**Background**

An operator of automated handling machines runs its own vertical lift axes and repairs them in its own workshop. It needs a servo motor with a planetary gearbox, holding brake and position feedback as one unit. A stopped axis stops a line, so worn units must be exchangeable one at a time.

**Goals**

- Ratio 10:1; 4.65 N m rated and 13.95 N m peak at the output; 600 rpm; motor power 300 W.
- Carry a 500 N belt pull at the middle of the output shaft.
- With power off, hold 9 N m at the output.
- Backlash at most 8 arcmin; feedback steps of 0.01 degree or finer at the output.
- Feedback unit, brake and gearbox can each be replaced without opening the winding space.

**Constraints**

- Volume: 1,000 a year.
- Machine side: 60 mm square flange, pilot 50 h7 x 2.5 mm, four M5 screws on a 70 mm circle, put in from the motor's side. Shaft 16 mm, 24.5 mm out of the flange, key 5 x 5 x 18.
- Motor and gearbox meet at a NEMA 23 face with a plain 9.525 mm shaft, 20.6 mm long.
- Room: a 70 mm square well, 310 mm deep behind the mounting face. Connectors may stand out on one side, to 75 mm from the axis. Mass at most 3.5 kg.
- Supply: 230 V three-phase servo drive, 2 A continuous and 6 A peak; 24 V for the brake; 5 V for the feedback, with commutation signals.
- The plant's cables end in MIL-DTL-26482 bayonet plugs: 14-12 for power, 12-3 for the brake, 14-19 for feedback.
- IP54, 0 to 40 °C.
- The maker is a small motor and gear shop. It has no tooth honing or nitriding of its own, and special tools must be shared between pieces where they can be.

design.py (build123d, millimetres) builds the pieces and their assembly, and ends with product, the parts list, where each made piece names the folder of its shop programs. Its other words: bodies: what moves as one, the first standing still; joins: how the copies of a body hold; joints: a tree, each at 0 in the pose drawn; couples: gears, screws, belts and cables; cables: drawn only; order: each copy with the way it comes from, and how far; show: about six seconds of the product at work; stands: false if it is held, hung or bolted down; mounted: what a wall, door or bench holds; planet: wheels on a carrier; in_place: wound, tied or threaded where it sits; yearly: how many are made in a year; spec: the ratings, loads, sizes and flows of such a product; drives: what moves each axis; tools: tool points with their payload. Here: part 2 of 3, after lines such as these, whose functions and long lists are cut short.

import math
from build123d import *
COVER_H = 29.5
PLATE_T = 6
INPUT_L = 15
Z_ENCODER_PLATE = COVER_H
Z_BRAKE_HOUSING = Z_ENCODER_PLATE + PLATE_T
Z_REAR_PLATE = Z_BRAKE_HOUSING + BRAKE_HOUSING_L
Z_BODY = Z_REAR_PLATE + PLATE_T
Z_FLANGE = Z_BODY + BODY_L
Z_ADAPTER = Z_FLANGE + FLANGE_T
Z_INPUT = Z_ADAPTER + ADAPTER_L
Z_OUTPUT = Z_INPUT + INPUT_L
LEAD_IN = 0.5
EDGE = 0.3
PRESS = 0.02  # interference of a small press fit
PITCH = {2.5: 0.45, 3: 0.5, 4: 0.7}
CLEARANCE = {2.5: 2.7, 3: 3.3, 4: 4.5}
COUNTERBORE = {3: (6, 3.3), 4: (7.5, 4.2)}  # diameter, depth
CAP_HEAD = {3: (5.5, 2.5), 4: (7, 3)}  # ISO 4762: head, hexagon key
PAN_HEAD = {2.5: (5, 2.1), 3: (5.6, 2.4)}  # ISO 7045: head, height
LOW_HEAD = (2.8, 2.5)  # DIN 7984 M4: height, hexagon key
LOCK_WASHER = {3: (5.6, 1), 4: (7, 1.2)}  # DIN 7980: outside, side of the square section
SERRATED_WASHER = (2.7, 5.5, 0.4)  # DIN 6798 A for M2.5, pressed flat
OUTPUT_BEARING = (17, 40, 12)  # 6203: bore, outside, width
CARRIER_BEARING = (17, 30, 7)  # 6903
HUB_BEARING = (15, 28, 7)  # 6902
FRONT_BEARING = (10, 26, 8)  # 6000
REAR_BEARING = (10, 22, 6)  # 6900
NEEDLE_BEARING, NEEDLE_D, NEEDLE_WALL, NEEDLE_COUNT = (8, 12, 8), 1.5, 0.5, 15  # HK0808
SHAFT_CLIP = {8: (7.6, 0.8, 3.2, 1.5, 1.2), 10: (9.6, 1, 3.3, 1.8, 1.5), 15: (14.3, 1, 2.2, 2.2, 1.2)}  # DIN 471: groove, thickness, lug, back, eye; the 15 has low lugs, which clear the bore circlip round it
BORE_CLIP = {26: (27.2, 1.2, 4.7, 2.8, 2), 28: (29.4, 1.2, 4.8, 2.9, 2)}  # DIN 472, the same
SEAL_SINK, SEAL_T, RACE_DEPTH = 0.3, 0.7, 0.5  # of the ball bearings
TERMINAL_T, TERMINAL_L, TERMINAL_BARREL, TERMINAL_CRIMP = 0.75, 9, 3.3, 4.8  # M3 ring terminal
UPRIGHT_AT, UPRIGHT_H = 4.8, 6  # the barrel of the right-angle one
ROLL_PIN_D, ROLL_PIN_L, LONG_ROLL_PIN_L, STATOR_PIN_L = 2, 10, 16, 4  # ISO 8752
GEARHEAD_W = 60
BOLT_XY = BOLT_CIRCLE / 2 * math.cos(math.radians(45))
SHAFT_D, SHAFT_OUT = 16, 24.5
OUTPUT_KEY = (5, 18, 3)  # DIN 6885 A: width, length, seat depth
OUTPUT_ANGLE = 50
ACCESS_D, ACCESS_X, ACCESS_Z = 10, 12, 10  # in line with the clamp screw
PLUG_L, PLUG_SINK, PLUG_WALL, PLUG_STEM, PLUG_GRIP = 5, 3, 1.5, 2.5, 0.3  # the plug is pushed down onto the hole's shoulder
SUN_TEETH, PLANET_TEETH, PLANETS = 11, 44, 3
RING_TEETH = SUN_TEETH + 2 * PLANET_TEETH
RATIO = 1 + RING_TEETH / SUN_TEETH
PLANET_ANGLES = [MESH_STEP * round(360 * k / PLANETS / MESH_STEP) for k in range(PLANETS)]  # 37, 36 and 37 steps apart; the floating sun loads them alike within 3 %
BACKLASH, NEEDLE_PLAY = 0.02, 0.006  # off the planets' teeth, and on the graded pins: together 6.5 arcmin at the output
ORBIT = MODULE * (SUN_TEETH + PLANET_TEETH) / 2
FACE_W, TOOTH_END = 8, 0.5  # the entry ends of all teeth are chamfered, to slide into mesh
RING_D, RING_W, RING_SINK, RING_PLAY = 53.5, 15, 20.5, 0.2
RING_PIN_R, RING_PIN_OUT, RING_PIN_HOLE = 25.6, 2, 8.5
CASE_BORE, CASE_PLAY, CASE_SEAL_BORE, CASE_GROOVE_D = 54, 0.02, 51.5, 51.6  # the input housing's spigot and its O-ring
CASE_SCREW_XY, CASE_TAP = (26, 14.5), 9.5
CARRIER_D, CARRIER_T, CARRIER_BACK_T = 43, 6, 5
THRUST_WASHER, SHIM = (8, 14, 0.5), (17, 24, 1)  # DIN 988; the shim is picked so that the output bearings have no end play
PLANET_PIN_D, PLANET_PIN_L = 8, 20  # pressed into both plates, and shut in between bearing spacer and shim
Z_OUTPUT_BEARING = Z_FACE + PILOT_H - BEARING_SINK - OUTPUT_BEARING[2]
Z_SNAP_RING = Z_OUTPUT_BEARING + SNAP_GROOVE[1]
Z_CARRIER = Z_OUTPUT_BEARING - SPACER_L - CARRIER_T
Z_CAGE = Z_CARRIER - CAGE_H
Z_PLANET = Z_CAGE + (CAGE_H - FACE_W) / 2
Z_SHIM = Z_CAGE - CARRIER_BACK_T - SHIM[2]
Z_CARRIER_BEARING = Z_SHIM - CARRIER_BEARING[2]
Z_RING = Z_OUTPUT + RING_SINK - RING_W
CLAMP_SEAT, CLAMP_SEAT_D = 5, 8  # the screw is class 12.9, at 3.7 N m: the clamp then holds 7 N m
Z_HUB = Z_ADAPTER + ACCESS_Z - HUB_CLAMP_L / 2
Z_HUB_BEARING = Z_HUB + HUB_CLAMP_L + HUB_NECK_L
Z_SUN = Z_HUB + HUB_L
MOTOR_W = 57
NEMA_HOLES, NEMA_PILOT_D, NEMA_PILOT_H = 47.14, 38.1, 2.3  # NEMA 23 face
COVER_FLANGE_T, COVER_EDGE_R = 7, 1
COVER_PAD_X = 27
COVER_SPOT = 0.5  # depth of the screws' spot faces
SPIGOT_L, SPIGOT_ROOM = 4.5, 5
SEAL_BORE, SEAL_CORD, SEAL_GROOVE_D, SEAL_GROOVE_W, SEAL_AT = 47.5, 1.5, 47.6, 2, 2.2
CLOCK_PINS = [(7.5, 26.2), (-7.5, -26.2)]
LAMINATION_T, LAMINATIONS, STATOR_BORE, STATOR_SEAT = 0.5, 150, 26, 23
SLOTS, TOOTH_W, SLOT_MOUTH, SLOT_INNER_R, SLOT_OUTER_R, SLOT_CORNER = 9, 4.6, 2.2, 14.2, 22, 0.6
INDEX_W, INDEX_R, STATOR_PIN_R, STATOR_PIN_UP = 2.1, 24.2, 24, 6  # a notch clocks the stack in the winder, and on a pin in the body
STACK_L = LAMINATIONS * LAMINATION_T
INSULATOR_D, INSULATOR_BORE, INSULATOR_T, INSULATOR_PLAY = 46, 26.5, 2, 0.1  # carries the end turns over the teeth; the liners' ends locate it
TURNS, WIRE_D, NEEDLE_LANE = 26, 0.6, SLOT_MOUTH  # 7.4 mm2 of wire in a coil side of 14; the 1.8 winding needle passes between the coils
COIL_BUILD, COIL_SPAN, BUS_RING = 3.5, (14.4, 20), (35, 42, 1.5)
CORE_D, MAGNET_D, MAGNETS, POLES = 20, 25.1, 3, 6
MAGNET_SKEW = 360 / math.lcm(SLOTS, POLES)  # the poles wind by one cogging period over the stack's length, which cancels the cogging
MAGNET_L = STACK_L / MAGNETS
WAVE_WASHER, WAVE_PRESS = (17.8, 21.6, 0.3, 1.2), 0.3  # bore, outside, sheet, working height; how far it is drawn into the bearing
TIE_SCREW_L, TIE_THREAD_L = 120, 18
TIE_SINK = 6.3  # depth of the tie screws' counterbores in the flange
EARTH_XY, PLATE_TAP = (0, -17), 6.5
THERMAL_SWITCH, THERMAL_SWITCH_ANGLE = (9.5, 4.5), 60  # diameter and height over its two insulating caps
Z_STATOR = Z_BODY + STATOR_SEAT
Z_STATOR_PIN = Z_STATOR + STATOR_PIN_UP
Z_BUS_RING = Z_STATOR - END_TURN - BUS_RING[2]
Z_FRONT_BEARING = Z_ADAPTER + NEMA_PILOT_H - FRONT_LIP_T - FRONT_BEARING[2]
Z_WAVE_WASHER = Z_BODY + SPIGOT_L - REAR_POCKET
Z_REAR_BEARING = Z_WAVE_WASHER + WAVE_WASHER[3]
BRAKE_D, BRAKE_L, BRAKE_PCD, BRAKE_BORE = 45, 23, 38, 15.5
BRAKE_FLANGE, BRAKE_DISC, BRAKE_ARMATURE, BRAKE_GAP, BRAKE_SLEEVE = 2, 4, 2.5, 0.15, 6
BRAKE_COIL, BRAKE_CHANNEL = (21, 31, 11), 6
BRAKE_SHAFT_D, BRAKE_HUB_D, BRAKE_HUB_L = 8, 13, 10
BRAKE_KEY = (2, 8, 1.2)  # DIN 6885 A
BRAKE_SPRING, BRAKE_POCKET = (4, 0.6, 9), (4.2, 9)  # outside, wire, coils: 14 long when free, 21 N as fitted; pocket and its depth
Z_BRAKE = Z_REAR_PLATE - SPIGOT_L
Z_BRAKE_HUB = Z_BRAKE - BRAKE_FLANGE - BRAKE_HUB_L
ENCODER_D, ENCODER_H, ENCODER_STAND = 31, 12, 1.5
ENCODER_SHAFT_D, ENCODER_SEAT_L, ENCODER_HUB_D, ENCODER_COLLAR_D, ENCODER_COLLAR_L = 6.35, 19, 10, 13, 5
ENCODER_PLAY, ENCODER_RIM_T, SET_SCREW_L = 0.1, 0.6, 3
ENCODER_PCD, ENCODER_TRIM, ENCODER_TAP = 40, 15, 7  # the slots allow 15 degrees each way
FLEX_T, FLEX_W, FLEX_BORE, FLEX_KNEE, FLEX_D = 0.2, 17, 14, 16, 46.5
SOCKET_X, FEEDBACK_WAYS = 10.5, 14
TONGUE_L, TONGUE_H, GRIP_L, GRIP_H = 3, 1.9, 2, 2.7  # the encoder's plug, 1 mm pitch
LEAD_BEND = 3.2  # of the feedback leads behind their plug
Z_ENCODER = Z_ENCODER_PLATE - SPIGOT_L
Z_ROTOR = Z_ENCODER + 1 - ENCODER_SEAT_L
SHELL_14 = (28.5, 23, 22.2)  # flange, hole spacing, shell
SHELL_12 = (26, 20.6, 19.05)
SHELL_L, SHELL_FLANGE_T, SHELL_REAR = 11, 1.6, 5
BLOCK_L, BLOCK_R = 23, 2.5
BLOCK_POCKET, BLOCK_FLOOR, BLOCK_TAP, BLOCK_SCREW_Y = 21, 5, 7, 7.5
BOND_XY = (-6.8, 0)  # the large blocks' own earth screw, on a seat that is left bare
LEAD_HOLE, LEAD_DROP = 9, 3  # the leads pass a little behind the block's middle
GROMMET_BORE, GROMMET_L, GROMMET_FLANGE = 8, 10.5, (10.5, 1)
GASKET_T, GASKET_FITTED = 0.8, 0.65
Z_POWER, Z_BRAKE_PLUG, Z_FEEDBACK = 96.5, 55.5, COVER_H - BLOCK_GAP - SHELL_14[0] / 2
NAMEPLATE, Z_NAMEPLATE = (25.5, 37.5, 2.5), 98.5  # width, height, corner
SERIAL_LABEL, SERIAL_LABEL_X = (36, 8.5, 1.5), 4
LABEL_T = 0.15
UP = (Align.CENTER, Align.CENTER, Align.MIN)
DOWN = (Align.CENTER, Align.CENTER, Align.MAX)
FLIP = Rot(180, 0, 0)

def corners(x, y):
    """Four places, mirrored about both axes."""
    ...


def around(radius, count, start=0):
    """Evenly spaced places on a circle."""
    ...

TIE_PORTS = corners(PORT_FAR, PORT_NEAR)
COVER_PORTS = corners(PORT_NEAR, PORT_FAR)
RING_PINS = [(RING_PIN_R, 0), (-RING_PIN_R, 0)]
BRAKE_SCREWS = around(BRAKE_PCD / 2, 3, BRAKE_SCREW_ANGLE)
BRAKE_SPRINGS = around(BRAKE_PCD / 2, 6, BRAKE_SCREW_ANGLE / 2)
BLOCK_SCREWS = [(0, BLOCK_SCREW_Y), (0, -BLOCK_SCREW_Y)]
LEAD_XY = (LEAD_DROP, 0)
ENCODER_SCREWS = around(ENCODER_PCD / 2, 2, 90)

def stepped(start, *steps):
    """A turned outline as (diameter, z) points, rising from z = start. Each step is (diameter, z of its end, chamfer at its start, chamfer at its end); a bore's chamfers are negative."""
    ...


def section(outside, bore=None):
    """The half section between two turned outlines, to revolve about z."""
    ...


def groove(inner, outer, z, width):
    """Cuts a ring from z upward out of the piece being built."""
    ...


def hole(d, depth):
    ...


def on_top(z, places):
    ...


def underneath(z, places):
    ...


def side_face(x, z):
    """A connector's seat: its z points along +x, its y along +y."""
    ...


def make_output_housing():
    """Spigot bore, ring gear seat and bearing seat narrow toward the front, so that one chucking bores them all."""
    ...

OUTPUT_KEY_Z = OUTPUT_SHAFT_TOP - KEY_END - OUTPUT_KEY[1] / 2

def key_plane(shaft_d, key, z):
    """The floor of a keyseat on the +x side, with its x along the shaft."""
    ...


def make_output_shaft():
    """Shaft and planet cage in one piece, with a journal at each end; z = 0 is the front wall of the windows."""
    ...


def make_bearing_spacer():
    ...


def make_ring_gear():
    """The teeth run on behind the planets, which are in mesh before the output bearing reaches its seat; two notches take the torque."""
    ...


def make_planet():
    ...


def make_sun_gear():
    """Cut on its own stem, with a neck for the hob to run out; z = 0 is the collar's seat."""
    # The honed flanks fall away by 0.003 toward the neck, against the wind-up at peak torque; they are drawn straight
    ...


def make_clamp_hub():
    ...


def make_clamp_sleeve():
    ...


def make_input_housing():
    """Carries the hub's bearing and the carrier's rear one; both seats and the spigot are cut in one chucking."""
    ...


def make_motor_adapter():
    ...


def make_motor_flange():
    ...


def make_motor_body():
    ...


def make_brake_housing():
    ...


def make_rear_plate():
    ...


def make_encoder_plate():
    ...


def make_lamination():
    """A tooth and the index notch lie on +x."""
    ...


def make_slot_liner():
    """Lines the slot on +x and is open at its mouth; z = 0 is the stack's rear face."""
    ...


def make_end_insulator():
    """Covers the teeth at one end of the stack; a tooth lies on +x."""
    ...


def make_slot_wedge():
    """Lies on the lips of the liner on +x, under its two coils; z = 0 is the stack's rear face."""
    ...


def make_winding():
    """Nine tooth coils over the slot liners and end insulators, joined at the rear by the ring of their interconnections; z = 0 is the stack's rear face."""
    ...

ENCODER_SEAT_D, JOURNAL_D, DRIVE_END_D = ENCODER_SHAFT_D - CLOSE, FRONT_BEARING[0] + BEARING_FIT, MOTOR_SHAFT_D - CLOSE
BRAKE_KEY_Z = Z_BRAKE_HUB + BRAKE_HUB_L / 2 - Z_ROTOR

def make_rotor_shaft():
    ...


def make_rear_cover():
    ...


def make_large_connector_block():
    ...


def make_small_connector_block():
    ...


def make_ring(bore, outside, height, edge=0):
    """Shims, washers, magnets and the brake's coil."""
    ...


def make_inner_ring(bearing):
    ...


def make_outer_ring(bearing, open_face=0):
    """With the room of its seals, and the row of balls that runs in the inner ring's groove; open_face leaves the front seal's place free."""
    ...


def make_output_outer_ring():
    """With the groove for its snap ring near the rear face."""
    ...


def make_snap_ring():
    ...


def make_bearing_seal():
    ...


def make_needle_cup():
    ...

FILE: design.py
def make_needles():
    """They fill the room between the graded pin and the cup, but for their play."""
    _, outside, width = NEEDLE_BEARING
    pin, race = PLANET_PIN_D + PRESS, outside - 2 * NEEDLE_WALL
    middle, room = (pin + race) / 4, width - 2 * NEEDLE_WALL
    with BuildPart() as needles:
        Cylinder(middle + 0.25 * NEEDLE_D, room - 0.2)
        Cylinder(middle - 0.2 * NEEDLE_D, room, mode=Mode.SUBTRACT)
        with PolarLocations(middle, NEEDLE_COUNT):
            Cylinder((race - pin - NEEDLE_PLAY) / 4, room - 0.4 * NEEDLE_D - 0.6)
    return needles.part


def make_shaft_circlip(d):
    bottom, thick, lug, back, eye = SHAFT_CLIP[d]
    inner, gap, wide = bottom / 2, 1.6 * eye, 2 * eye
    across = (gap + wide) / 2
    with BuildPart() as ring:
        with BuildSketch():
            with Locations((0, 0.2 * back)):
                Circle(inner + 0.8 * back)
            with Locations((-across, -0.6 * inner), (across, -0.6 * inner)):
                Rectangle(wide, inner + lug, align=(Align.CENTER, Align.MAX))
            Circle(inner + lug, mode=Mode.INTERSECT)
            Circle(inner, mode=Mode.SUBTRACT)
            Rectangle(gap, inner + 2 * lug, align=(Align.CENTER, Align.MAX), mode=Mode.SUBTRACT)
            down = math.sqrt((inner + lug - eye) ** 2 - across**2)
            with Locations((-across, -down), (across, -down)):
                Circle(eye / 2, mode=Mode.SUBTRACT)
        extrude(amount=thick)
    return ring.part


def make_bore_circlip(d):
    bottom, thick, lug, back, eye = BORE_CLIP[d]
    outer, gap = bottom / 2, 2.7 * eye
    reach, across = outer - lug + eye, gap / 2 + eye
    down = math.sqrt(reach**2 - across**2)
    with BuildPart() as ring:
        with BuildSketch():
            Circle(outer)
            with Locations((0, -0.2 * back)):
                Circle(outer - 0.8 * back, mode=Mode.SUBTRACT)
            Rectangle(gap + eye, 2 * outer, align=(Align.CENTER, Align.MAX), mode=Mode.SUBTRACT)
            with Locations((-across, -down), (across, -down)):
                Circle(eye)
                Circle(eye / 2, mode=Mode.SUBTRACT)
        extrude(amount=thick)
    return ring.part


def make_wave_washer():
    bore, outside, sheet, high = WAVE_WASHER
    wave = (high + WAVE_PRESS - sheet) / 2
    turns = [math.radians(10 * k) for k in range(36)]
    rims = [Edge.make_spline([(d / 2 * math.cos(a), d / 2 * math.sin(a), wave + wave * math.cos(3 * a)) for a in turns], periodic=True) for d in (bore, outside)]
    with BuildPart() as washer:
        extrude(Face.make_surface_from_curves(*rims), amount=sheet, dir=(0, 0, 1))
    return washer.part


def make_roll_pin(length):
    with BuildPart() as pin:
        revolve(section(stepped(-length / 2, (ROLL_PIN_D, length / 2, 0.2, 0.2)), stepped(-length / 2, (0.6 * ROLL_PIN_D, length / 2, 0, 0))), Axis.Z)
        Box(0.24, ROLL_PIN_D, length, align=(Align.CENTER, Align.MAX, Align.CENTER), mode=Mode.SUBTRACT)
    return pin.part


def make_planet_pin():
    with BuildPart() as pin:
        revolve(section(stepped(0, (PLANET_PIN_D + PRESS, PLANET_PIN_L, LEAD_IN, LEAD_IN))), Axis.Z)
    return pin.part


def make_key(key):
    with BuildPart() as bar:
        with BuildSketch():
            SlotOverall(key[1], key[0])
        extrude(amount=key[0])
        chamfer(bar.edges().group_by(Axis.Z)[0] + bar.edges().group_by(Axis.Z)[-1], 0.2)
    return bar.part


def make_o_ring(bore, cord):
    with BuildPart() as ring:
        Torus((bore + cord) / 2, cord / 2)
    return ring.part


def hexagon_socket(key, top, depth):
    with BuildSketch(Plane.XY.offset(top)) as socket:
        RegularPolygon(key / 2, 6, major_radius=False)
    extrude(socket.sketch, amount=-depth, mode=Mode.SUBTRACT)


def make_cap_screw(size, length, low=False):
    head, key = CAP_HEAD[size]
    high, key = LOW_HEAD if low else (size, key)
    with BuildPart() as screw:
        revolve(section(stepped(-length, (size, 0, 0.12 * size, 0), (head, high, 0, 0.09 * size))), Axis.Z)
        hexagon_socket(key, high, 0.55 * size)
    return screw.part


def make_lock_washer(size):
    """Pressed flat, with its slanting split."""
    outside, side = LOCK_WASHER[size]
    with BuildPart() as washer:
        Cylinder(outside / 2, side, align=UP)
        Cylinder(outside / 2 - side, side, align=UP, mode=Mode.SUBTRACT)
        with Locations(Pos(outside / 2, 0, side / 2) * Rot(30, 0, 0)):
            Box(outside / 2, 0.12 * side + 0.1, 4 * side, mode=Mode.SUBTRACT)
    return washer.part


def make_serrated_washer():
    bore, outside, thick = SERRATED_WASHER
    with BuildPart() as washer:
        with BuildSketch():
            Circle(outside / 2)
            Circle(bore / 2, mode=Mode.SUBTRACT)
            with PolarLocations(outside / 2, 9):
                Rectangle((outside - bore) / 2, thick / 2, mode=Mode.SUBTRACT)
        extrude(amount=thick)
    return washer.part


def make_pan_screw(size, length):
    head, high = PAN_HEAD[size]
    with BuildPart() as screw:
        revolve(section(stepped(-length, (size, 0, 0.12 * size, 0), (head, high, 0, 0))), Axis.Z)
        fillet(screw.edges().group_by(Axis.Z)[-1], 0.55 * high)
        with Locations((0, 0, high)):
            Box(size, 0.6, 0.6 * high, align=DOWN, mode=Mode.SUBTRACT)
            Box(0.6, size, 0.6 * high, align=DOWN, mode=Mode.SUBTRACT)
    return screw.part


def make_set_screw(size, length, key):
    with BuildPart() as screw:
        revolve(section(stepped(-length, (size, 0, 0.6 * PITCH[size], 0.6 * PITCH[size]))), Axis.Z)
        hexagon_socket(key, 0, length / 2)
    return screw.part


def make_access_plug():
    """A cup with a stem for pliers; z = 0 is the end that meets the hole's shoulder."""
    with BuildPart() as plug:
        revolve(section(stepped(0, (ACCESS_D + PLUG_GRIP, PLUG_L, LEAD_IN, 0))), Axis.Z)
        groove(PLUG_STEM, ACCESS_D - 2 * PLUG_WALL, PLUG_WALL, PLUG_L)
    return plug.part


def make_ring_terminal(upright=False):
    """Its barrel lies along +x, or stands up from the end of its tongue."""
    barrel = Plane(origin=(UPRIGHT_AT, 0, UPRIGHT_H)) if upright else Plane.YZ.offset(TERMINAL_L).shift_origin((TERMINAL_L, 0, TERMINAL_BARREL / 2 + 0.05))
    with BuildPart() as terminal:
        with BuildSketch():
            Circle(5.7 / 2)
            Rectangle(UPRIGHT_AT, 2.8, align=(Align.MIN, Align.CENTER))
            Circle(3.2 / 2, mode=Mode.SUBTRACT)
        extrude(amount=TERMINAL_T)
        with BuildSketch(barrel):
            Circle(TERMINAL_BARREL / 2)
            Circle(TERMINAL_BARREL / 2 - TERMINAL_T, mode=Mode.SUBTRACT)
        extrude(amount=-UPRIGHT_H if upright else -TERMINAL_CRIMP)
    return terminal.part


def make_thermal_switch():
    with BuildPart() as switch:
        Cylinder(THERMAL_SWITCH[0] / 2, THERMAL_SWITCH[1], align=DOWN)
        fillet(switch.edges().group_by(Axis.Z)[0], 1)
    return switch.part


def brake_ring(low, high, bore):
    """A steel ring of the brake, with the channel in which the leads pass it."""
    with BuildSketch(Plane.XY.offset(low)) as outline:
        Circle(BRAKE_D / 2)
        Circle(bore / 2, mode=Mode.SUBTRACT)
        with Locations((BRAKE_D / 2, 0)):
            Circle(BRAKE_CHANNEL / 2, mode=Mode.SUBTRACT)
    extrude(outline.sketch, amount=high - low)


BRAKE_POLE = BRAKE_FLANGE + BRAKE_DISC + BRAKE_GAP / 2 + BRAKE_ARMATURE  # drawn released: the armature lies on the poles and the disc runs free; without current the springs clamp it


def make_brake_body():
    """Friction flange, three spacers and the magnet body; z = 0 is the mounting face."""
    with BuildPart() as body:
        brake_ring(0, BRAKE_FLANGE - BRAKE_GAP / 2, BRAKE_BORE)
        brake_ring(BRAKE_POLE, BRAKE_L, BRAKE_BORE)
        with Locations(*BRAKE_SCREWS):
            Cylinder(BRAKE_SLEEVE / 2, BRAKE_POLE, align=UP)
        groove(BRAKE_COIL[0], BRAKE_COIL[1], BRAKE_POLE, BRAKE_COIL[2])
        with underneath(BRAKE_POLE, BRAKE_SPRINGS):
            hole(*BRAKE_POCKET)
        with on_top(BRAKE_L, BRAKE_SCREWS):
            hole(CLEARANCE[3], BRAKE_L)
            hole(*COUNTERBORE[3])
    return body.part


def make_brake_armature():
    with BuildPart() as armature:
        brake_ring(BRAKE_POLE - BRAKE_ARMATURE, BRAKE_POLE, BRAKE_BORE)
        with on_top(BRAKE_POLE, BRAKE_SCREWS):
            hole(BRAKE_SLEEVE + 0.1, BRAKE_POLE)
    return armature.part


def make_brake_spring():
    """Seated between its pocket's floor and the armature, which it presses on the disc when the coil is off."""
    outside, wire_d, coils = BRAKE_SPRING
    rise = BRAKE_POCKET[1] - wire_d
    with BuildPart() as spring:
        with BuildLine():
            path = Helix(rise / coils, rise, (outside - wire_d) / 2, center=(0, 0, wire_d / 2))
        with BuildSketch(Plane(origin=path @ 0, z_dir=path % 0)):
            Circle(wire_d / 2)
        sweep(is_frenet=True)
    return spring.part


def make_brake_disc():
    with BuildPart() as disc:
        revolve(section(stepped(BRAKE_FLANGE, (BRAKE_PCD - BRAKE_SLEEVE - 1.5, BRAKE_FLANGE + BRAKE_DISC, 0, 0), (BRAKE_HUB_D, BRAKE_FLANGE + BRAKE_HUB_L, 0, 0)), stepped(BRAKE_FLANGE, (BRAKE_SHAFT_D + 0.02, BRAKE_FLANGE + BRAKE_HUB_L, -EDGE, 0))), Axis.Z)
        Box(BRAKE_SHAFT_D / 2 + 1, BRAKE_KEY[0], BRAKE_L, align=(Align.MIN, Align.CENTER, Align.MIN), mode=Mode.SUBTRACT)
    return disc.part


ENCODER_BACK = ENCODER_STAND + ENCODER_H
SOCKET = Pos(SOCKET_X, 0, ENCODER_BACK) * Rot(0, -90, 0)  # its mouth, with x pointing out of it
SET_SCREW_Z = ENCODER_BACK + ENCODER_PLAY + ENCODER_COLLAR_L / 2
SET_SCREW_ANGLES = (180, 90)


def make_encoder_body():
    """With its socket, which an off-centre rib keys; z = 0 is the face that the encoder is screwed to, as for its other two parts."""
    with BuildPart() as body:
        revolve(section(stepped(ENCODER_STAND, (ENCODER_D, ENCODER_BACK, EDGE, LEAD_IN)), stepped(ENCODER_STAND, (ENCODER_HUB_D + ENCODER_PLAY, ENCODER_BACK, 0, 0))), Axis.Z)
        with Locations(SOCKET):
            Box(TONGUE_L, FEEDBACK_WAYS + 1, TONGUE_H, align=(Align.MAX, Align.CENTER, Align.CENTER), mode=Mode.SUBTRACT)
        with Locations(SOCKET * Pos(0, (FEEDBACK_WAYS + 1) / 2, 0)):
            Box(TONGUE_L, 0.5, TONGUE_H / 2, align=(Align.MAX, Align.MAX, Align.MIN))
    return body.part


def make_encoder_hub():
    """The hollow shaft; its collar stands free behind the body."""
    rim, collar = ENCODER_STAND - ENCODER_PLAY, ENCODER_BACK + ENCODER_PLAY
    start, end = rim - ENCODER_RIM_T, collar + ENCODER_COLLAR_L
    outside = stepped(start, (ENCODER_COLLAR_D, rim, 0, 0), (ENCODER_HUB_D, collar, 0, 0), (ENCODER_COLLAR_D, end, 0, EDGE))
    with BuildPart() as hub:
        revolve(section(outside, stepped(start, (ENCODER_SHAFT_D, end, -EDGE, 0))), Axis.Z)
        with Locations(*[Rot(0, 0, turn) * side_face(ENCODER_COLLAR_D / 2, SET_SCREW_Z).location for turn in SET_SCREW_ANGLES]):
            hole(3, ENCODER_COLLAR_D / 2)
    return hub.part


def make_flex_mount():
    """A spring leaf under the body, stepped down to two slotted feet."""
    with BuildPart() as leaf:
        Box(FLEX_W, FLEX_D, ENCODER_STAND, align=UP)
        Box(FLEX_W, 2 * FLEX_KNEE, ENCODER_STAND - FLEX_T, align=UP, mode=Mode.SUBTRACT)
        with on_top(FLEX_T, around(FLEX_KNEE + FLEX_T + FLEX_D / 2, 2, 90)):
            Box(FLEX_W, FLEX_D, ENCODER_STAND, align=UP, mode=Mode.SUBTRACT)
        Cylinder(FLEX_D / 2, ENCODER_STAND, align=UP, mode=Mode.INTERSECT)
        with BuildSketch():
            Circle(FLEX_BORE / 2)
            for middle in (90, 270):
                SlotArc(Edge.make_circle(ENCODER_PCD / 2, start_angle=middle - ENCODER_TRIM, end_angle=middle + ENCODER_TRIM), CLEARANCE[2.5])
        extrude(amount=ENCODER_STAND, mode=Mode.SUBTRACT)
    return leaf.part


def make_plug(ways):
    with BuildPart() as plug:
        Box(TONGUE_L, ways + 1 + 2 * PRESS, TONGUE_H + 2 * PRESS, align=(Align.MAX, Align.CENTER, Align.CENTER))
        with Locations((0, (ways + 1) / 2, 0)):
            Box(TONGUE_L, 1, TONGUE_H, align=(Align.MAX, Align.CENTER, Align.MIN), mode=Mode.SUBTRACT)
        Box(GRIP_L, ways + 2, GRIP_H, align=(Align.MIN, Align.CENTER, Align.CENTER))
    return plug.part


def contact_places(ways):
    """Insert layouts 12-3, 14-12 and 14-19, the power contacts first."""
    return {3: around(2.8, 3, 180), 12: around(2.6, 4, 45) + around(6.2, 8), 19: [(0, 0), *around(3.3, 6), *around(6.6, 6), *around(5.7, 6, 30)]}[ways]


def make_receptacle(shell, ways):
    width, spacing, d = shell
    with BuildPart() as receptacle:
        with BuildSketch():
            RectangleRounded(width, width, BLOCK_R)
            with Locations(*corners(spacing / 2, spacing / 2)):
                Circle(3.05 / 2, mode=Mode.SUBTRACT)
        extrude(amount=SHELL_FLANGE_T)
        top = SHELL_FLANGE_T + SHELL_L
        revolve(section(stepped(-SHELL_REAR, (d - 5, 0, LEAD_IN, 0), (d, top, 0, EDGE))), Axis.Z)
        with Locations((0, 0, top)):
            hole(d - 4.6, SHELL_L - 2.5)
            with Locations((2.3 - d / 2, 0)):  # master keyway
                Box(2, 3, SHELL_L - 2.5, align=DOWN, mode=Mode.SUBTRACT)
        with Locations(*[Pos(0, 0, top - 3) * Rot(0, 0, 105 + 120 * k) * Rot(0, 90, 0) * Pos(0, 0, d / 2) for k in range(3)]):  # bayonet pins
            Cylinder(1, 2)
        for k, place in enumerate(contact_places(ways)):  # pins of size 16 and 20; their solder cups, 3 long behind the insert, aren't drawn
            with on_top(0, [place]):
                Cylinder(0.8 if k < 4 and ways < 19 else 0.5, top - 2, align=UP)
    return receptacle.part


def make_gasket(shell, opening, opening_at, places):
    with BuildPart() as gasket:
        with BuildSketch():
            RectangleRounded(shell[0], shell[0], BLOCK_R)
            with Locations(opening_at):
                Circle(opening / 2, mode=Mode.SUBTRACT)
            with Locations(*places):
                Circle(CLEARANCE[3] / 2, mode=Mode.SUBTRACT)
        extrude(amount=GASKET_T / 2, both=True)
    return gasket.part


def make_flange_gasket(shell):
    return make_gasket(shell, shell[2], (0, 0), corners(shell[1] / 2, shell[1] / 2))


def make_block_gasket():
    return make_gasket(SHELL_12, LEAD_HOLE, LEAD_XY, BLOCK_SCREWS)


def make_grommet():
    """Lines the lead hole through block, gasket and wall; z = 0 is the seat of its flange."""
    flange_d, flange_t = GROMMET_FLANGE
    with BuildPart() as grommet:
        revolve(section(stepped(-GROMMET_L, (LEAD_HOLE + 0.2, 0, EDGE, 0), (flange_d, flange_t, 0, EDGE)), stepped(-GROMMET_L, (GROMMET_BORE, flange_t, 0, -EDGE))), Axis.Z)
    return grommet.part


def make_label(label):
    with BuildPart() as foil:
        with BuildSketch():
            RectangleRounded(*label)
        extrude(amount=LABEL_T)
    return foil.part


# ================= Assembly =================


def at(z):
    return Pos(0, 0, z)


OUTPUT = Rot(0, 0, OUTPUT_ANGLE)
PLANET_TURNS, PLANET_RATIO = [OUTPUT_ANGLE + angle for angle in PLANET_ANGLES], -RING_TEETH / PLANET_TEETH
PLANET_PLACES = [Rot(0, 0, turn) * Pos(ORBIT, 0, 0) * Rot(0, 0, PLANET_RATIO * turn) for turn in PLANET_TURNS]
SEATS = [side_face(x, z).location for x, z in ((MOTOR_W / 2, Z_POWER), (MOTOR_W / 2, Z_BRAKE_PLUG), (COVER_PAD_X, Z_FEEDBACK))]
POWER_SEAT, BRAKE_SEAT, FEEDBACK_SEAT = SEATS
BLOCK_TOP = GASKET_FITTED + BLOCK_L
RECEPTACLE_AT = BLOCK_TOP + GASKET_FITTED
BRAKE_PLACE = at(Z_BRAKE) * FLIP
ENCODER_PLACE = at(Z_ENCODER) * FLIP
BOND_PLACES = [seat * Pos(*BOND_XY, GASKET_FITTED + BLOCK_FLOOR) * Rot(0, 0, -90) for seat in (POWER_SEAT, FEEDBACK_SEAT)]
EARTH_PLACES = [Pos(*EARTH_XY, Z_BODY + SPIGOT_L), *BOND_PLACES]
SLOT_PLACES = [at(Z_STATOR) * Rot(0, 0, (360 * k + 180) / SLOTS) for k in range(SLOTS)]
SWITCH_XY = around((BUS_RING[0] + 1) / 2, 1, THERMAL_SWITCH_ANGLE)[0]

if __name__ == "__main__":
    planet, lamination, large_block = make_planet(), make_lamination(), make_large_connector_block()
    needle_cup, needles, planet_pin = make_needle_cup(), make_needles(), make_planet_pin()
    thrust_washer = make_ring(THRUST_WASHER[0] + 0.08, *THRUST_WASHER[1:])
    magnet, liner, brake_spring = make_ring(CORE_D, MAGNET_D, MAGNET_L, EDGE), make_slot_liner(), make_brake_spring()
    insulator, wedge = make_end_insulator(), make_slot_wedge()
    roll_pin, long_roll_pin, section_seal = make_roll_pin(ROLL_PIN_L), make_roll_pin(LONG_ROLL_PIN_L), make_o_ring(SEAL_BORE, SEAL_CORD)
    large_gasket, block_gasket, grommet = make_flange_gasket(SHELL_14), make_block_gasket(), make_grommet()
    corner_screw, motor_screw, case_screw, set_screw = make_cap_screw(4, 20), make_cap_screw(4, 20, low=True), make_cap_screw(3, 20), make_set_screw(3, SET_SCREW_L, 1.5)
    tie_screw, cover_screw, brake_screw, encoder_screw = make_cap_screw(3, TIE_SCREW_L), make_cap_screw(3, 55), make_cap_screw(3, 25), make_pan_screw(2.5, 6)
    block_screw, receptacle_screw, lock_washer = make_cap_screw(3, 10), make_pan_screw(2.5, 8), make_lock_washer(4)
    earth_screw, earth_washer, block_terminal, serrated_washer = make_pan_screw(3, 6), make_lock_washer(3), make_ring_terminal(upright=True), make_serrated_washer()
    assembly = Compound(children=[
        at(Z_OUTPUT) * make_output_housing(),  # Output housing-1
        at(Z_INPUT) * make_input_housing(),  # Input housing-1
        at(Z_ADAPTER) * make_motor_adapter(),  # Motor adapter-1
        at(Z_RING) * make_ring_gear(),  # Ring gear-1
        at(Z_CARRIER) * OUTPUT * make_output_shaft(),  # Output shaft-1
        at(Z_CARRIER) * OUTPUT * key_plane(SHAFT_D, OUTPUT_KEY, OUTPUT_KEY_Z).location * make_key(OUTPUT_KEY),  # Output key-1
        at(Z_CARRIER + CARRIER_T) * make_bearing_spacer(),  # Bearing spacer-1
        at(Z_OUTPUT_BEARING) * make_output_outer_ring(),  # Output bearing outer ring-1
        at(Z_OUTPUT_BEARING) * make_inner_ring(OUTPUT_BEARING),  # Output bearing inner ring-1
        at(Z_OUTPUT_BEARING + OUTPUT_BEARING[2] - SEAL_SINK - SEAL_T) * make_bearing_seal(),  # Output bearing seal-1
        at(Z_SNAP_RING) * make_snap_ring(),  # Output bearing snap ring-1
        at(Z_CARRIER_BEARING) * make_outer_ring(CARRIER_BEARING),  # Carrier bearing outer ring-1
        at(Z_CARRIER_BEARING) * make_inner_ring(CARRIER_BEARING),  # Carrier bearing inner ring-1
        at(Z_SHIM) * make_ring(SHIM[0] + 0.06, *SHIM[1:]),  # Output shim-1
        *[at(Z_PLANET) * place * planet for place in PLANET_PLACES],  # Planet
        *[at(Z_PLANET + FACE_W / 2) * place * needle_cup for place in PLANET_PLACES],  # Needle cup
        *[at(Z_PLANET + FACE_W / 2) * place * needles for place in PLANET_PLACES],  # Needle cage
        *[at(Z_CARRIER + CARRIER_T - PLANET_PIN_L) * place * planet_pin for place in PLANET_PLACES],  # Planet pin
        *[at(z) * place * thrust_washer for z in (Z_CARRIER - THRUST_WASHER[2], Z_CAGE) for place in PLANET_PLACES],  # Thrust washer
        at(Z_SUN) * Rot(0, 0, RATIO * OUTPUT_ANGLE + 180 / SUN_TEETH) * make_sun_gear(),  # Sun gear-1
        at(Z_HUB) * make_clamp_hub(),  # Clamp hub-1
        at(Z_HUB) * make_clamp_sleeve(),  # Clamp sleeve-1
        Pos(ACCESS_X, -CLAMP_SEAT, Z_ADAPTER + ACCESS_Z) * Rot(90, 0, 0) * make_cap_screw(4, 14),  # Clamp screw-1
        at(Z_HUB_BEARING) * make_outer_ring(HUB_BEARING),  # Hub bearing outer ring-1
        at(Z_HUB_BEARING) * make_inner_ring(HUB_BEARING),  # Hub bearing inner ring-1
        at(Z_HUB_BEARING + HUB_BEARING[2]) * make_bore_circlip(HUB_BEARING[1]),  # Hub bearing circlip-1
        at(Z_HUB_BEARING + HUB_BEARING[2]) * make_shaft_circlip(HUB_BEARING[0]),  # Hub circlip-1
        at(Z_OUTPUT + SEAL_AT) * make_o_ring(CASE_SEAL_BORE, SEAL_CORD),  # Gear chamber seal-1
        *[Pos(x, y, Z_OUTPUT + RING_SINK - RING_PIN_OUT + ROLL_PIN_L / 2) * roll_pin for x, y in RING_PINS],  # Roll pin
        *[Pos(x, y, Z_INPUT + COUNTERBORE[3][1]) * FLIP * case_screw for x, y in corners(*CASE_SCREW_XY)],  # Case screw
        *[Pos(x, y, Z_OUTPUT - COUNTERBORE[4][1]) * corner_screw for x, y in corners(BOLT_XY, BOLT_XY)],  # Corner screw
        Pos(ACCESS_X, PLUG_SINK + PLUG_L - GEARHEAD_W / 2, Z_ADAPTER + ACCESS_Z) * Rot(90, 0, 0) * make_access_plug(),  # Access plug-1
        *[Pos(x, y, Z_FLANGE) * FLIP * lock_washer for x, y in corners(NEMA_HOLES / 2, NEMA_HOLES / 2)],  # Lock washer
        *[Pos(x, y, Z_FLANGE - LOCK_WASHER[4][1]) * FLIP * motor_screw for x, y in corners(NEMA_HOLES / 2, NEMA_HOLES / 2)],  # Motor screw

        at(Z_FLANGE) * make_motor_flange(),  # Motor flange-1
        at(Z_BODY) * make_motor_body(),  # Motor body-1
        *[at(Z_STATOR + k * LAMINATION_T) * lamination for k in range(LAMINATIONS)],  # Lamination
        side_face(STATOR_PIN_R + STATOR_PIN_L / 2, Z_STATOR_PIN).location * make_roll_pin(STATOR_PIN_L),  # Stator pin-1
        *[place * liner for place in SLOT_PLACES],  # Slot liner
        *[at(z) * insulator for z in (Z_STATOR - INSULATOR_T, Z_STATOR + STACK_L)],  # End insulator
        *[place * wedge for place in SLOT_PLACES],  # Slot wedge
        at(Z_STATOR) * make_winding(),  # Winding-1
        Pos(*SWITCH_XY, Z_BUS_RING) * make_thermal_switch(),  # Thermal switch-1
        at(Z_ROTOR) * make_rotor_shaft(),  # Rotor shaft-1
        *[at(Z_STATOR + k * MAGNET_L) * Rot(0, 0, k * MAGNET_SKEW / MAGNETS) * magnet for k in range(MAGNETS)],  # Ring magnet
        at(Z_FRONT_BEARING) * make_outer_ring(FRONT_BEARING),  # Front bearing outer ring-1
        at(Z_FRONT_BEARING) * make_inner_ring(FRONT_BEARING),  # Front bearing inner ring-1
        at(Z_FRONT_BEARING) * FLIP * make_bore_circlip(FRONT_BEARING[1]),  # Front bearing circlip-1
        at(Z_FRONT_BEARING + FRONT_BEARING[2]) * make_shaft_circlip(FRONT_BEARING[0]),  # Rotor circlip-1
        at(Z_REAR_BEARING) * make_outer_ring(REAR_BEARING),  # Rear bearing outer ring-1
        at(Z_REAR_BEARING) * make_inner_ring(REAR_BEARING),  # Rear bearing inner ring-1
        at(Z_WAVE_WASHER) * make_wave_washer(),  # Wave washer-1
        at(Z_REAR_PLATE) * make_rear_plate(),  # Rear plate-1
        *[Pos(x, y, Z_ADAPTER - TIE_SINK) * tie_screw for x, y in TIE_PORTS],  # Tie screw
        *[Pos(x, y, z) * roll_pin for z in (Z_FLANGE, Z_BRAKE_HOUSING) for x, y in CLOCK_PINS],  # Roll pin
        *[Pos(x, y, Z_REAR_PLATE + PLATE_T / 2) * long_roll_pin for x, y in CLOCK_PINS],  # Long roll pin
        *[at(z) * section_seal for z in (Z_FLANGE - SEAL_AT, Z_BODY + SEAL_AT, Z_REAR_PLATE - SEAL_AT, Z_BRAKE_HOUSING + SEAL_AT, Z_ENCODER_PLATE - SEAL_AT)],  # Section seal
        EARTH_PLACES[0] * make_ring_terminal(),  # Earth terminal-1
        *[place * block_terminal for place in BOND_PLACES],  # Block terminal
        *[place * at(TERMINAL_T) * Rot(0, 0, 180) * earth_washer for place in EARTH_PLACES],  # Earth lock washer
        *[place * at(TERMINAL_T + LOCK_WASHER[3][1]) * earth_screw for place in EARTH_PLACES],  # Earth screw
        at(Z_BRAKE_HOUSING) * make_brake_housing(),  # Brake housing-1
        BRAKE_PLACE * make_brake_body(),  # Brake body-1
        BRAKE_PLACE * at(BRAKE_POLE) * make_ring(*BRAKE_COIL),  # Brake coil-1
        BRAKE_PLACE * make_brake_armature(),  # Brake armature-1
        *[BRAKE_PLACE * Pos(x, y, BRAKE_POLE) * brake_spring for x, y in BRAKE_SPRINGS],  # Brake spring
        BRAKE_PLACE * make_brake_disc(),  # Brake disc-1
        *[BRAKE_PLACE * Pos(x, y, BRAKE_L - COUNTERBORE[3][1]) * brake_screw for x, y in BRAKE_SCREWS],  # Brake screw
        at(Z_ROTOR) * key_plane(BRAKE_SHAFT_D, BRAKE_KEY, BRAKE_KEY_Z).location * make_key(BRAKE_KEY),  # Brake key-1
        at(Z_BRAKE_HUB) * FLIP * make_shaft_circlip(BRAKE_SHAFT_D),  # Brake circlip-1
        at(Z_ENCODER_PLATE) * make_encoder_plate(),  # Encoder plate-1
        ENCODER_PLACE * make_encoder_body(),  # Encoder body-1
        ENCODER_PLACE * make_encoder_hub(),  # Encoder hub-1
        ENCODER_PLACE * make_flex_mount(),  # Encoder flex mount-1
        *[ENCODER_PLACE * Rot(0, 0, turn) * side_face(ENCODER_SEAT_D / 2 + SET_SCREW_L, SET_SCREW_Z).location * set_screw for turn in SET_SCREW_ANGLES],  # Set screw
        ENCODER_PLACE * SOCKET * make_plug(FEEDBACK_WAYS),  # Encoder plug-1
        *[ENCODER_PLACE * Pos(x, y, FLEX_T) * encoder_screw for x, y in ENCODER_SCREWS],  # Encoder screw
        make_rear_cover(),  # Rear cover-1
        *[Pos(x, y, COVER_H - COVER_FLANGE_T + COVER_SPOT) * FLIP * cover_screw for x, y in COVER_PORTS],  # Cover screw
        *[seat * at(GASKET_FITTED / 2) * block_gasket for seat in SEATS],  # Block gasket
        *[seat * at(GASKET_FITTED) * large_block for seat in (POWER_SEAT, FEEDBACK_SEAT)],  # Large connector block
        BRAKE_SEAT * at(GASKET_FITTED) * make_small_connector_block(),  # Small connector block-1
        *[seat * Pos(x, y, GASKET_FITTED + BLOCK_FLOOR) * block_screw for seat in SEATS for x, y in BLOCK_SCREWS],  # Block screw
        *[seat * Pos(*LEAD_XY, GASKET_FITTED + BLOCK_FLOOR) * grommet for seat in SEATS],  # Lead grommet
        *[seat * at(BLOCK_TOP + GASKET_FITTED / 2) * large_gasket for seat in (POWER_SEAT, FEEDBACK_SEAT)],  # Large flange gasket
        BRAKE_SEAT * at(BLOCK_TOP + GASKET_FITTED / 2) * make_flange_gasket(SHELL_12),  # Small flange gasket-1
        POWER_SEAT * at(RECEPTACLE_AT) * make_receptacle(SHELL_14, 12),  # Power receptacle-1
        BRAKE_SEAT * at(RECEPTACLE_AT) * make_receptacle(SHELL_12, 3),  # Brake receptacle-1
        FEEDBACK_SEAT * at(RECEPTACLE_AT) * make_receptacle(SHELL_14, 19),  # Feedback receptacle-1
        *[POWER_SEAT * Pos(x, y, RECEPTACLE_AT + SHELL_FLANGE_T) * serrated_washer for x, y in corners(SHELL_14[1] / 2, SHELL_14[1] / 2)],  # Serrated washer
        *[seat * Pos(x, y, RECEPTACLE_AT + SHELL_FLANGE_T + washer) * receptacle_screw for seat, shell, washer in zip(SEATS, (SHELL_14, SHELL_12, SHELL_14), (SERRATED_WASHER[2], 0, 0)) for x, y in corners(shell[1] / 2, shell[1] / 2)],  # Receptacle screw
        Plane(origin=(-MOTOR_W / 2, 0, Z_NAMEPLATE), x_dir=(0, -1, 0), z_dir=(-1, 0, 0)).location * make_label(NAMEPLATE),  # Nameplate-1
        Pos(SERIAL_LABEL_X, -GEARHEAD_W / 2, Z_INPUT + INPUT_L / 2) * Rot(90, 0, 0) * make_label(SERIAL_LABEL),  # Serial label-1
    ])


# ================= Product =================


def made(folder, material, finish):
    return {"folder": folder, "material": material, "finish": finish}


def bought(name, material, finish, grams, **more):
    return {"bought": name, "material": material, "finish": finish, "grams": grams, **more}


def copies(name, count, first=1):
    return [f"{name}-{k}" for k in range(first, first + count)]


def put(names, way, travel):
    return {"put": [names] if isinstance(names, str) else names, "from": way, "travel": travel}


def press_bearing(name, housing, shaft):
    return [[f"{name} outer ring-1", housing, "press"], [f"{name} inner ring-1", shaft, "press"]]


def rings(name):
    return [f"{name} outer ring-1", f"{name} inner ring-1"]


def lead(d, colour, *points):
    """An insulated wire through points, each with its direction."""
    return {"d": d, "finish": f"{colour} plastic", "through": [["housing", list(p), heading] for p, heading in points]}


def contact(seat, ways, number):
    """Where a lead enters a receptacle's insert."""
    return (seat * Pos(*contact_places(ways)[number], RECEPTACLE_AT - SHELL_REAR)).position, OUT


def wire(d, colour, seat, ways, number, through, *start):
    """A lead from its start through the grommet, at (y, z) off its middle, to a receptacle's contact."""
    floor = GASKET_FITTED + BLOCK_FLOOR
    way = [((seat * Pos(LEAD_DROP - through[1], through[0], z)).position, OUT) for z in (floor - GROMMET_L, floor)]
    return lead(d, colour, *start, *way, contact(seat, ways, number))


def phase_lead(colour, y, number):
    return wire(1.5, colour, POWER_SEAT, 12, number, (y, Z_BUS_RING + BUS_RING[2] / 2 - Z_POWER + LEAD_DROP), ((math.sqrt(BUS_RING[1] ** 2 / 4 - y**2), y, Z_BUS_RING + BUS_RING[2] / 2), OUT))


def earth_lead():
    barrel = (EARTH_XY[0] + TERMINAL_L, EARTH_XY[1], Z_BODY + SPIGOT_L + TERMINAL_BARREL / 2)
    return wire(1.5, "green", POWER_SEAT, 12, EARTH_CONTACT, (-1, -2), (barrel, OUT), ((15.5, -10.5, barrel[2] + 3.5), [0.2, 0.85, 0.5]), ((19, -3.6, Z_POWER - LEAD_DROP - 3.5), [0.7, 0.62, 0.35]))


def block_lead(d, place, *to):
    """From a block's own earth screw to the earth or screen contact of its receptacle."""
    return lead(d, "green", ((place * Pos(UPRIGHT_AT, 0, UPRIGHT_H)).position, OUT), contact(*to))


def brake_lead(colour, y, number):
    return wire(1.3, colour, BRAKE_SEAT, 3, number, (y, 0), ((BRAKE_D / 2 - math.sqrt(BRAKE_CHANNEL**2 / 4 - y**2), y, Z_BRAKE_PLUG - LEAD_DROP), OUT))


def thermal_lead(side, through, number):
    """Sleeved, from the switch's rim to the power receptacle: it stays out of the brake's and the encoder's rooms."""
    start = (SWITCH_XY[0] + side, SWITCH_XY[1] - math.sqrt(THERMAL_SWITCH[0] ** 2 / 4 - side**2), Z_BUS_RING - THERMAL_SWITCH[1] / 2)
    return wire(1.3, "white", POWER_SEAT, 12, number, through, (start, SIDE), ((start[0] + 8, through[0], start[2]), OUT))


def encoder_lead(way, colour):
    """Out of its plug, away from the collar and up to the feedback receptacle."""
    y = way - (FEEDBACK_WAYS - 1) / 2
    start = (ENCODER_PLACE * SOCKET * Pos(GRIP_L, -y, 0)).position
    bend = ((start.X + LEAD_BEND, y, start.Z - LEAD_BEND), OUT)
    return wire(0.8, colour, FEEDBACK_SEAT, 19, FEEDBACK_CONTACTS[way], (0.45 * y, -0.3 if way % 2 else -1.2), (start, REAR), bend)


FRONT, REAR, OUT, BACK, SIDE = [0, 0, 1], [0, 0, -1], [1, 0, 0], [-1, 0, 0], [0, -1, 0]
ALUMINIUM, GEAR_STEEL, SHAFT_STEEL = "aluminium 6061-T6", "case-hardening steel 16MnCr5", "alloy steel 42CrMo4"
BLACK_ANODISED, BLACK_COAT, BLACK_STEEL = "#17171a anodised aluminium", "#242426 paint", "blackened steel"
BRAKE = "spring-applied brake 1.1 N m, 24 V 7 W, bore 8, 45 x 23"
NEEDLES = "drawn cup needle bearing HK0808, 8 x 12 x 8"
SNAP_BEARING = "ball bearing 6203-2RS NR, 17 x 40 x 12, with snap ring"
ENCODER = "hollow-shaft optical encoder 31 mm, bore 6.35, 1000 lines with index and 6-pole commutation, RS-422, 5 V 0.15 A, 8000 rpm, -20 to 115 C"
MOTOR_RATED, MOTOR_PEAK, MOTOR_RPM, EFFICIENCY = 0.5, 1.5, 6000, 0.93  # N m, N m, rpm; of the gearhead
RATED_TORQUE, PEAK_TORQUE = [round(torque * RATIO * EFFICIENCY, 2) for torque in (MOTOR_RATED, MOTOR_PEAK)]
STACK = copies("Lamination", LAMINATIONS)
KEY_WAY = [math.cos(math.radians(OUTPUT_ANGLE)), math.sin(math.radians(OUTPUT_ANGLE)), 0]
LINERS, WEDGES, INSULATORS = copies("Slot liner", SLOTS), copies("Slot wedge", SLOTS), copies("End insulator", 2)
ENCODER_WIRES = ["red", "black", *[colour for colour in ("green", "orange", "yellow", "brown", "grey", "white") for _ in "+-"]]  # 5 V, 0 V, the pairs of A, B, index, U, V and W
FEEDBACK_CONTACTS = sorted([*range(8), *range(13, 19)], key=lambda k: contact_places(19)[k][1])
EARTH_CONTACT, SCREEN_CONTACT = 3, 11
BLOCKS = ["Large connector block-1", "Small connector block-1", "Large connector block-2"]

product = {
    "name": "Servo actuator with brake and 10:1 planetary gearhead",
    "yearly": 1000,
    "pieces": {
        "Output housing": made("output_housing", ALUMINIUM, BLACK_ANODISED),
        "Input housing": made("input_housing", ALUMINIUM, "#8c1f14 anodised aluminium"),
        "Motor adapter": made("motor_adapter", ALUMINIUM, BLACK_ANODISED),
        "Output shaft": made("output_shaft", SHAFT_STEEL, "steel"),
        "Bearing spacer": made("bearing_spacer", "steel C45", "steel"),
        # The ring is broached in tempered steel and never quenched, so it stays round; its maker has it nitrided, which the shop can't, and even unhardened its flanks bear their 370 MPa at peak torque
        "Ring gear": made("ring_gear", SHAFT_STEEL, "steel"),
        # Sun and planets are honed after hardening and graded to the fitted ring for backlash; here the hob cuts them to size
        # Their chamber holds 5 g of grease, which isn't drawn
        "Planet": made("planet", GEAR_STEEL, "steel"),
        "Sun gear": made("sun_gear", GEAR_STEEL, "steel"),
        "Clamp hub": made("clamp_hub", SHAFT_STEEL, "steel"),
        "Clamp sleeve": made("clamp_sleeve", "steel C45", "steel"),
        "Motor flange": made("motor_flange", ALUMINIUM, "aluminium"),
        "Motor body": made("motor_body", "aluminium 6063-T6", BLACK_COAT),
        "Lamination": made("lamination", "electrical steel M400-50A", "steel"),
        "End insulator": made("end_insulator", "PBT-GF30 V0", "#e8e2d0 plastic"),
        "Rotor shaft": made("rotor_shaft", SHAFT_STEEL, "steel"),
        "Rear plate": made("rear_plate", ALUMINIUM, "aluminium"),
        "Brake housing": made("brake_housing", "aluminium 6063-T6", BLACK_COAT),
        "Encoder plate": made("encoder_plate", ALUMINIUM, "aluminium"),
        "Rear cover": made("rear_cover", "aluminium A356", BLACK_COAT),
        "Large connector block": made("large_connector_block", ALUMINIUM, BLACK_COAT),
        "Small connector block": made("small_connector_block", ALUMINIUM, BLACK_COAT),
        **{f"{name} bearing {ring} ring": {"bought": f"BEARING {size}"} for name, size in (("Carrier", 6903), ("Hub", 6902), ("Front", 6000), ("Rear", 6900)) for ring in ("outer", "inner")},
        "Output bearing outer ring": bought(SNAP_BEARING, "bearing steel 100Cr6", "steel", 46),
        "Output bearing inner ring": bought(SNAP_BEARING, "bearing steel 100Cr6", "steel", 18),
        "Output bearing seal": bought(SNAP_BEARING, "rubber NBR", "#3a3a3c rubber", 0.5),
        "Output bearing snap ring": bought(SNAP_BEARING, "spring steel", BLACK_STEEL, 3.6),
        "Needle cup": bought(NEEDLES, "case-hardened sheet steel", "bright steel", 1.5),
        "Needle cage": bought(NEEDLES, "bearing steel 100Cr6 needles in a steel cage", "bright steel", 1.2),
        "Planet pin": bought("hardened and ground bearing pin 8 x 20, oversize, graded in steps of 0.003, steel", "hardened steel, 60 HRC", "ground steel", 7.9),
        "Thrust washer": bought("hardened thrust washer 8 x 14 x 0.5, steel, DIN 988", "hardened steel", "steel", 0.4),
        "Output shim": bought("shim ring 17 x 24 x 1, steel, DIN 988", "steel strip, cold rolled", "steel", 1.8),
        "Output key": bought("parallel key DIN6885 A 5 x 5 x 18, steel C45", "steel C45", "bright steel", 3.3),
        "Brake key": bought("parallel key DIN6885 A 2 x 2 x 8, steel C45", "steel C45", "bright steel", 0.24),
        "Hub circlip": bought("low-lug shaft circlip, type AV 15 x 1, groove 14.3 x 1.1", "spring steel", BLACK_STEEL, 0.65),
        "Rotor circlip": bought("shaft circlip DIN 471 10 x 1, groove 9.6 x 1.1", "spring steel", BLACK_STEEL, 0.43),
        "Brake circlip": bought("shaft circlip DIN 471 8 x 0.8, groove 7.6 x 0.9", "spring steel", BLACK_STEEL, 0.24, flexible=True),
        "Hub bearing circlip": bought("bore circlip DIN 472 28 x 1.2, groove 29.4 x 1.3", "spring steel", BLACK_STEEL, 1.8),
        "Front bearing circlip": bought("bore circlip DIN 472 26 x 1.2, groove 27.2 x 1.3", "spring steel", BLACK_STEEL, 1.6),
        "Wave washer": bought("wave spring washer for a 22 mm bearing, 21.6 x 17.8 x 0.3, 2.4 high when free, 30 N at 1.2", "spring steel", "bright steel", 0.28, flexible=True),
        "Roll pin": bought("slotted spring pin ISO 8752 2 x 10, heavy duty, 2.82 kN", "spring steel", "oiled spring steel", 0.15, flexible=True),
        "Long roll pin": bought("slotted spring pin ISO 8752 2 x 16, heavy duty, 2.82 kN", "spring steel", "oiled spring steel", 0.24, flexible=True),
        "Stator pin": bought("slotted spring pin ISO 8752 2 x 4, heavy duty, 2.82 kN", "spring steel", "oiled spring steel", 0.06, flexible=True),
        "Gear chamber seal": {"bought": "ORING 51.5x1.5", "material": "rubber NBR"},
        "Section seal": {"bought": "ORING 47.5x1.5", "material": "rubber NBR"},
        "Slot liner": bought("slot liner of aramid paper 0.25, class H", "aramid paper", "#e6dcb8 plastic", 0.5),
        "Slot wedge": bought("slot closure strip of aramid paper 4.4 x 0.25, class H", "aramid paper", "#e6dcb8 plastic", 0.08),
        # Only wire and varnish are bought: the maker needle-winds the nine coils on the stack; 0.27 N m an ampere, 0.8 ohm a phase
        "Winding": bought(f"three-phase motor winding 230 V 2 A, {TURNS} turns a tooth of enamelled copper wire {WIRE_D}, varnished, class F", "copper", "copper", 120),
        # The three are magnetised together on the shaft, in a fixture with skewed poles: each carries on the skew of the one before
        "Ring magnet": bought(f"radial neodymium ring magnet 25.1 x 20 x 25, N38SH for 150 C, six poles skewed by {MAGNET_SKEW / MAGNETS:.1f} degrees", "neodymium", "nickel", 34),
        "Thermal switch": bought("winding thermal switch 130 C, normally closed, 250 V 2.5 A, reinforced insulation 4 kV, sleeved 600 V leads", "steel in two insulating caps", "white plastic", 1),
        "Brake body": bought(BRAKE, "mild steel S235", "zinc steel", 130),
        "Brake coil": bought(BRAKE, "copper, potted", "copper", 28),
        "Brake armature": bought(BRAKE, "mild steel S235", "nitrided grey steel", 26),
        "Brake spring": bought(BRAKE, "spring steel", "bright steel", 0.2),
        "Brake disc": bought(BRAKE, "steel hub, aluminium disc with linings", "black linings", 14),
        "Encoder body": bought(ENCODER, "aluminium, with board, optics and bearings", "black plastic", 22),
        "Encoder hub": bought(ENCODER, "stainless steel 303, with the code disc", "bright steel", 9, threads=[{"male": False, "d": 3, "pitch": PITCH[3], **{end: [*around(d / 2, 1, turn)[0], SET_SCREW_Z] for end, d in (("from", ENCODER_COLLAR_D), ("to", ENCODER_SHAFT_D))}} for turn in SET_SCREW_ANGLES]),
        "Encoder flex mount": bought(ENCODER, "stainless spring steel 301", "bright steel", 1),
        "Encoder plug": bought("cable plug, 14 ways, 1 mm pitch, keyed, 50 V 1 A, 125 C", "PBT-GF30", "white plastic", 0.3),
        "Power receptacle": bought("circular connector MS3112E14-12P, box receptacle, 12 pins with solder cups, 600 V 13 A", "aluminium shell, rubber insert", "nickel", 15),
        "Brake receptacle": bought("circular connector MS3112E12-3P, box receptacle, 3 pins with solder cups, 600 V 13 A", "aluminium shell, rubber insert", "nickel", 11),
        "Feedback receptacle": bought("circular connector MS3112E14-19P, box receptacle, 19 pins with solder cups, 600 V 7.5 A", "aluminium shell, rubber insert", "nickel", 15),
        "Large flange gasket": bought("connector flange gasket, shell size 14, 0.8 thick", "rubber NBR", "black rubber", 0.4),
        "Small flange gasket": bought("connector flange gasket, shell size 12, 0.8 thick", "rubber NBR", "black rubber", 0.3),
        "Block gasket": made("block_gasket", "rubber NBR", "black rubber"),
        "Lead grommet": bought("flanged sleeve grommet for a 9 mm hole, bore 8, 10.5 long", "rubber NBR", "black rubber", 0.2),
        "Earth terminal": bought("crimp ring terminal M3, bare, 0.5-1.5 mm2", "copper, tinned", "tin", 0.42),
        "Block terminal": bought("right-angle crimp ring terminal M3, bare, 0.5-1.5 mm2", "copper, tinned", "tin", 0.42),
        "Serrated washer": bought("serrated lock washer M2.5, DIN 6798 A, 2.7 x 5.5 x 0.4", "spring steel", "zinc steel", 0.05),
        "Access plug": bought("push-in plug for a 10 mm hole, 5 long, with pull stem", "rubber NBR", "black rubber", 0.4),
        "Nameplate": bought("self-adhesive foil label 25.5 x 37.5", "PET", "#c9cbcc plastic", 0.2),
        "Serial label": bought("self-adhesive foil label 36 x 8.5", "PET", "white plastic", 0.1),
        "Corner screw": {"bought": "ISO4762 M4x20", "finish": BLACK_STEEL},
        "Motor screw": bought("low head socket screw DIN 7984 M4 x 20, grade 8.8", "bolt steel 23MnB4", "zinc steel", 2.4, threads=[{"male": True, "d": 4, "pitch": PITCH[4], "from": [0, 0, 0], "to": [0, 0, -20]}]),
        "Lock washer": bought("spring lock washer M4, DIN 7980, square section, 4.1 x 7 x 1.2", "zinc steel", "zinc steel", 0.19),
        "Earth lock washer": bought("spring lock washer M3, DIN 7980, square section, 3.1 x 5.6 x 1", "zinc steel", "zinc steel", 0.1),
        "Clamp screw": {"bought": "ISO4762 M4x14", "finish": BLACK_STEEL},
        "Case screw": {"bought": "ISO4762 M3x20", "finish": BLACK_STEEL},
        "Tie screw": bought("motor through-bolt M3 x 120, hexagon socket head, grade 8.8", "bolt steel 23MnB4", BLACK_STEEL, 7.1, threads=[{"male": True, "d": 3, "pitch": PITCH[3], "from": [0, 0, TIE_THREAD_L - TIE_SCREW_L], "to": [0, 0, -TIE_SCREW_L]}]),
        "Cover screw": {"bought": "ISO4762 M3x55", "finish": BLACK_STEEL},
        "Brake screw": {"bought": "ISO4762 M3x25", "finish": BLACK_STEEL},
        "Encoder screw": {"bought": "ISO7045 M2.5x6", "finish": "zinc steel"},
        "Block screw": {"bought": "ISO4762 M3x10", "finish": "zinc steel"},
        "Receptacle screw": {"bought": "ISO7045 M2.5x8", "finish": BLACK_STEEL},
        "Earth screw": {"bought": "ISO7045 M3x6", "finish": "zinc steel"},
        "Set screw": {"bought": "ISO4026 M3x3", "finish": BLACK_STEEL},
    },
    "bodies": {
        "housing": ["Output housing-1"],
        "output": ["Output shaft-1", "Output key-1", "Bearing spacer-1", "Output bearing inner ring-1", "Carrier bearing inner ring-1", "Output shim-1",
                   *copies("Planet pin", PLANETS), *copies("Needle cage", PLANETS), *copies("Thrust washer", 2 * PLANETS)],
        "rotor": ["Rotor shaft-1", *copies("Ring magnet", MAGNETS), "Front bearing inner ring-1", "Rear bearing inner ring-1", "Rotor circlip-1", "Brake key-1", "Brake disc-1", "Brake circlip-1",
                  "Encoder hub-1", *copies("Set screw", 2), "Clamp sleeve-1", "Clamp hub-1", "Clamp screw-1", "Hub bearing inner ring-1", "Hub circlip-1", "Sun gear-1"],
        **{f"planet {k}": [f"Planet-{k}", f"Needle cup-{k}"] for k in range(1, PLANETS + 1)},
    },
    # Screws without a lock washer go in with medium thread glue, which the joins don't list
    "joins": [
        *press_bearing("Output bearing", "Output housing-1", "Output shaft-1"),
        ["Carrier bearing inner ring-1", "Output shaft-1", "press"],
        *press_bearing("Hub bearing", "Input housing-1", "Clamp hub-1"),
        *press_bearing("Front bearing", "Motor flange-1", "Rotor shaft-1"),
        ["Rear bearing inner ring-1", "Rotor shaft-1", "press"],
        ["Ring gear-1", "Output housing-1", "press"],
        ["Output key-1", "Output shaft-1", "press"],
        ["Sun gear-1", "Clamp hub-1", "press"],
        ["Clamp hub-1", "Clamp sleeve-1", "clamp"],
        ["Clamp sleeve-1", "Rotor shaft-1", "clamp"],
        *[[pin, "Output shaft-1", "press"] for pin in copies("Planet pin", PLANETS)],
        *[[f"Needle cup-{k}", f"Planet-{k}", "press"] for k in range(1, PLANETS + 1)],
        *[[pin, host, "press"] for pin, host in zip(copies("Roll pin", 6), ["Output housing-1"] * 2 + ["Motor body-1"] * 2 + ["Brake housing-1"] * 2)],
        *[[pin, "Rear plate-1", "press"] for pin in copies("Long roll pin", 2)],
        ["Stator pin-1", "Motor body-1", "press"],
        *[[a, b, "press"] for a, b in zip(STACK, STACK[1:])],  # by their interlocks: the stack leaves the die as one piece
        *[[sheet, "Motor body-1", "glue"] for sheet in STACK[::30] + STACK[-1:]],
        *[[liner, other, "glue"] for liner in LINERS for other in (STACK[0], "Winding-1")],  # by the varnish
        *[[insulator, other, "glue"] for insulator, sheet in zip(INSULATORS, (STACK[0], STACK[-1])) for other in (sheet, "Winding-1")],  # likewise
        *[[wedge, liner, "glue"] for wedge, liner in zip(WEDGES, LINERS)],  # likewise
        ["Thermal switch-1", "Winding-1", "glue"],
        *[[ring, "Rotor shaft-1", "glue"] for ring in copies("Ring magnet", MAGNETS)],  # with heat-curing silicone, set at 130 C before they are magnetised
        ["Encoder plug-1", "Encoder body-1", "press"],
        ["Access plug-1", "Motor adapter-1", "press"],
        ["Hub bearing circlip-1", "Input housing-1", "snap"],
        ["Front bearing circlip-1", "Motor flange-1", "snap"],
        ["Hub circlip-1", "Clamp hub-1", "snap"],
        ["Rotor circlip-1", "Rotor shaft-1", "snap"],
        ["Brake circlip-1", "Rotor shaft-1", "snap"],
        *[[grommet, block, "press"] for grommet, block in zip(copies("Lead grommet", 3), BLOCKS)],
        ["Nameplate-1", "Motor body-1", "glue"],
        ["Serial label-1", "Input housing-1", "glue"],
    ],
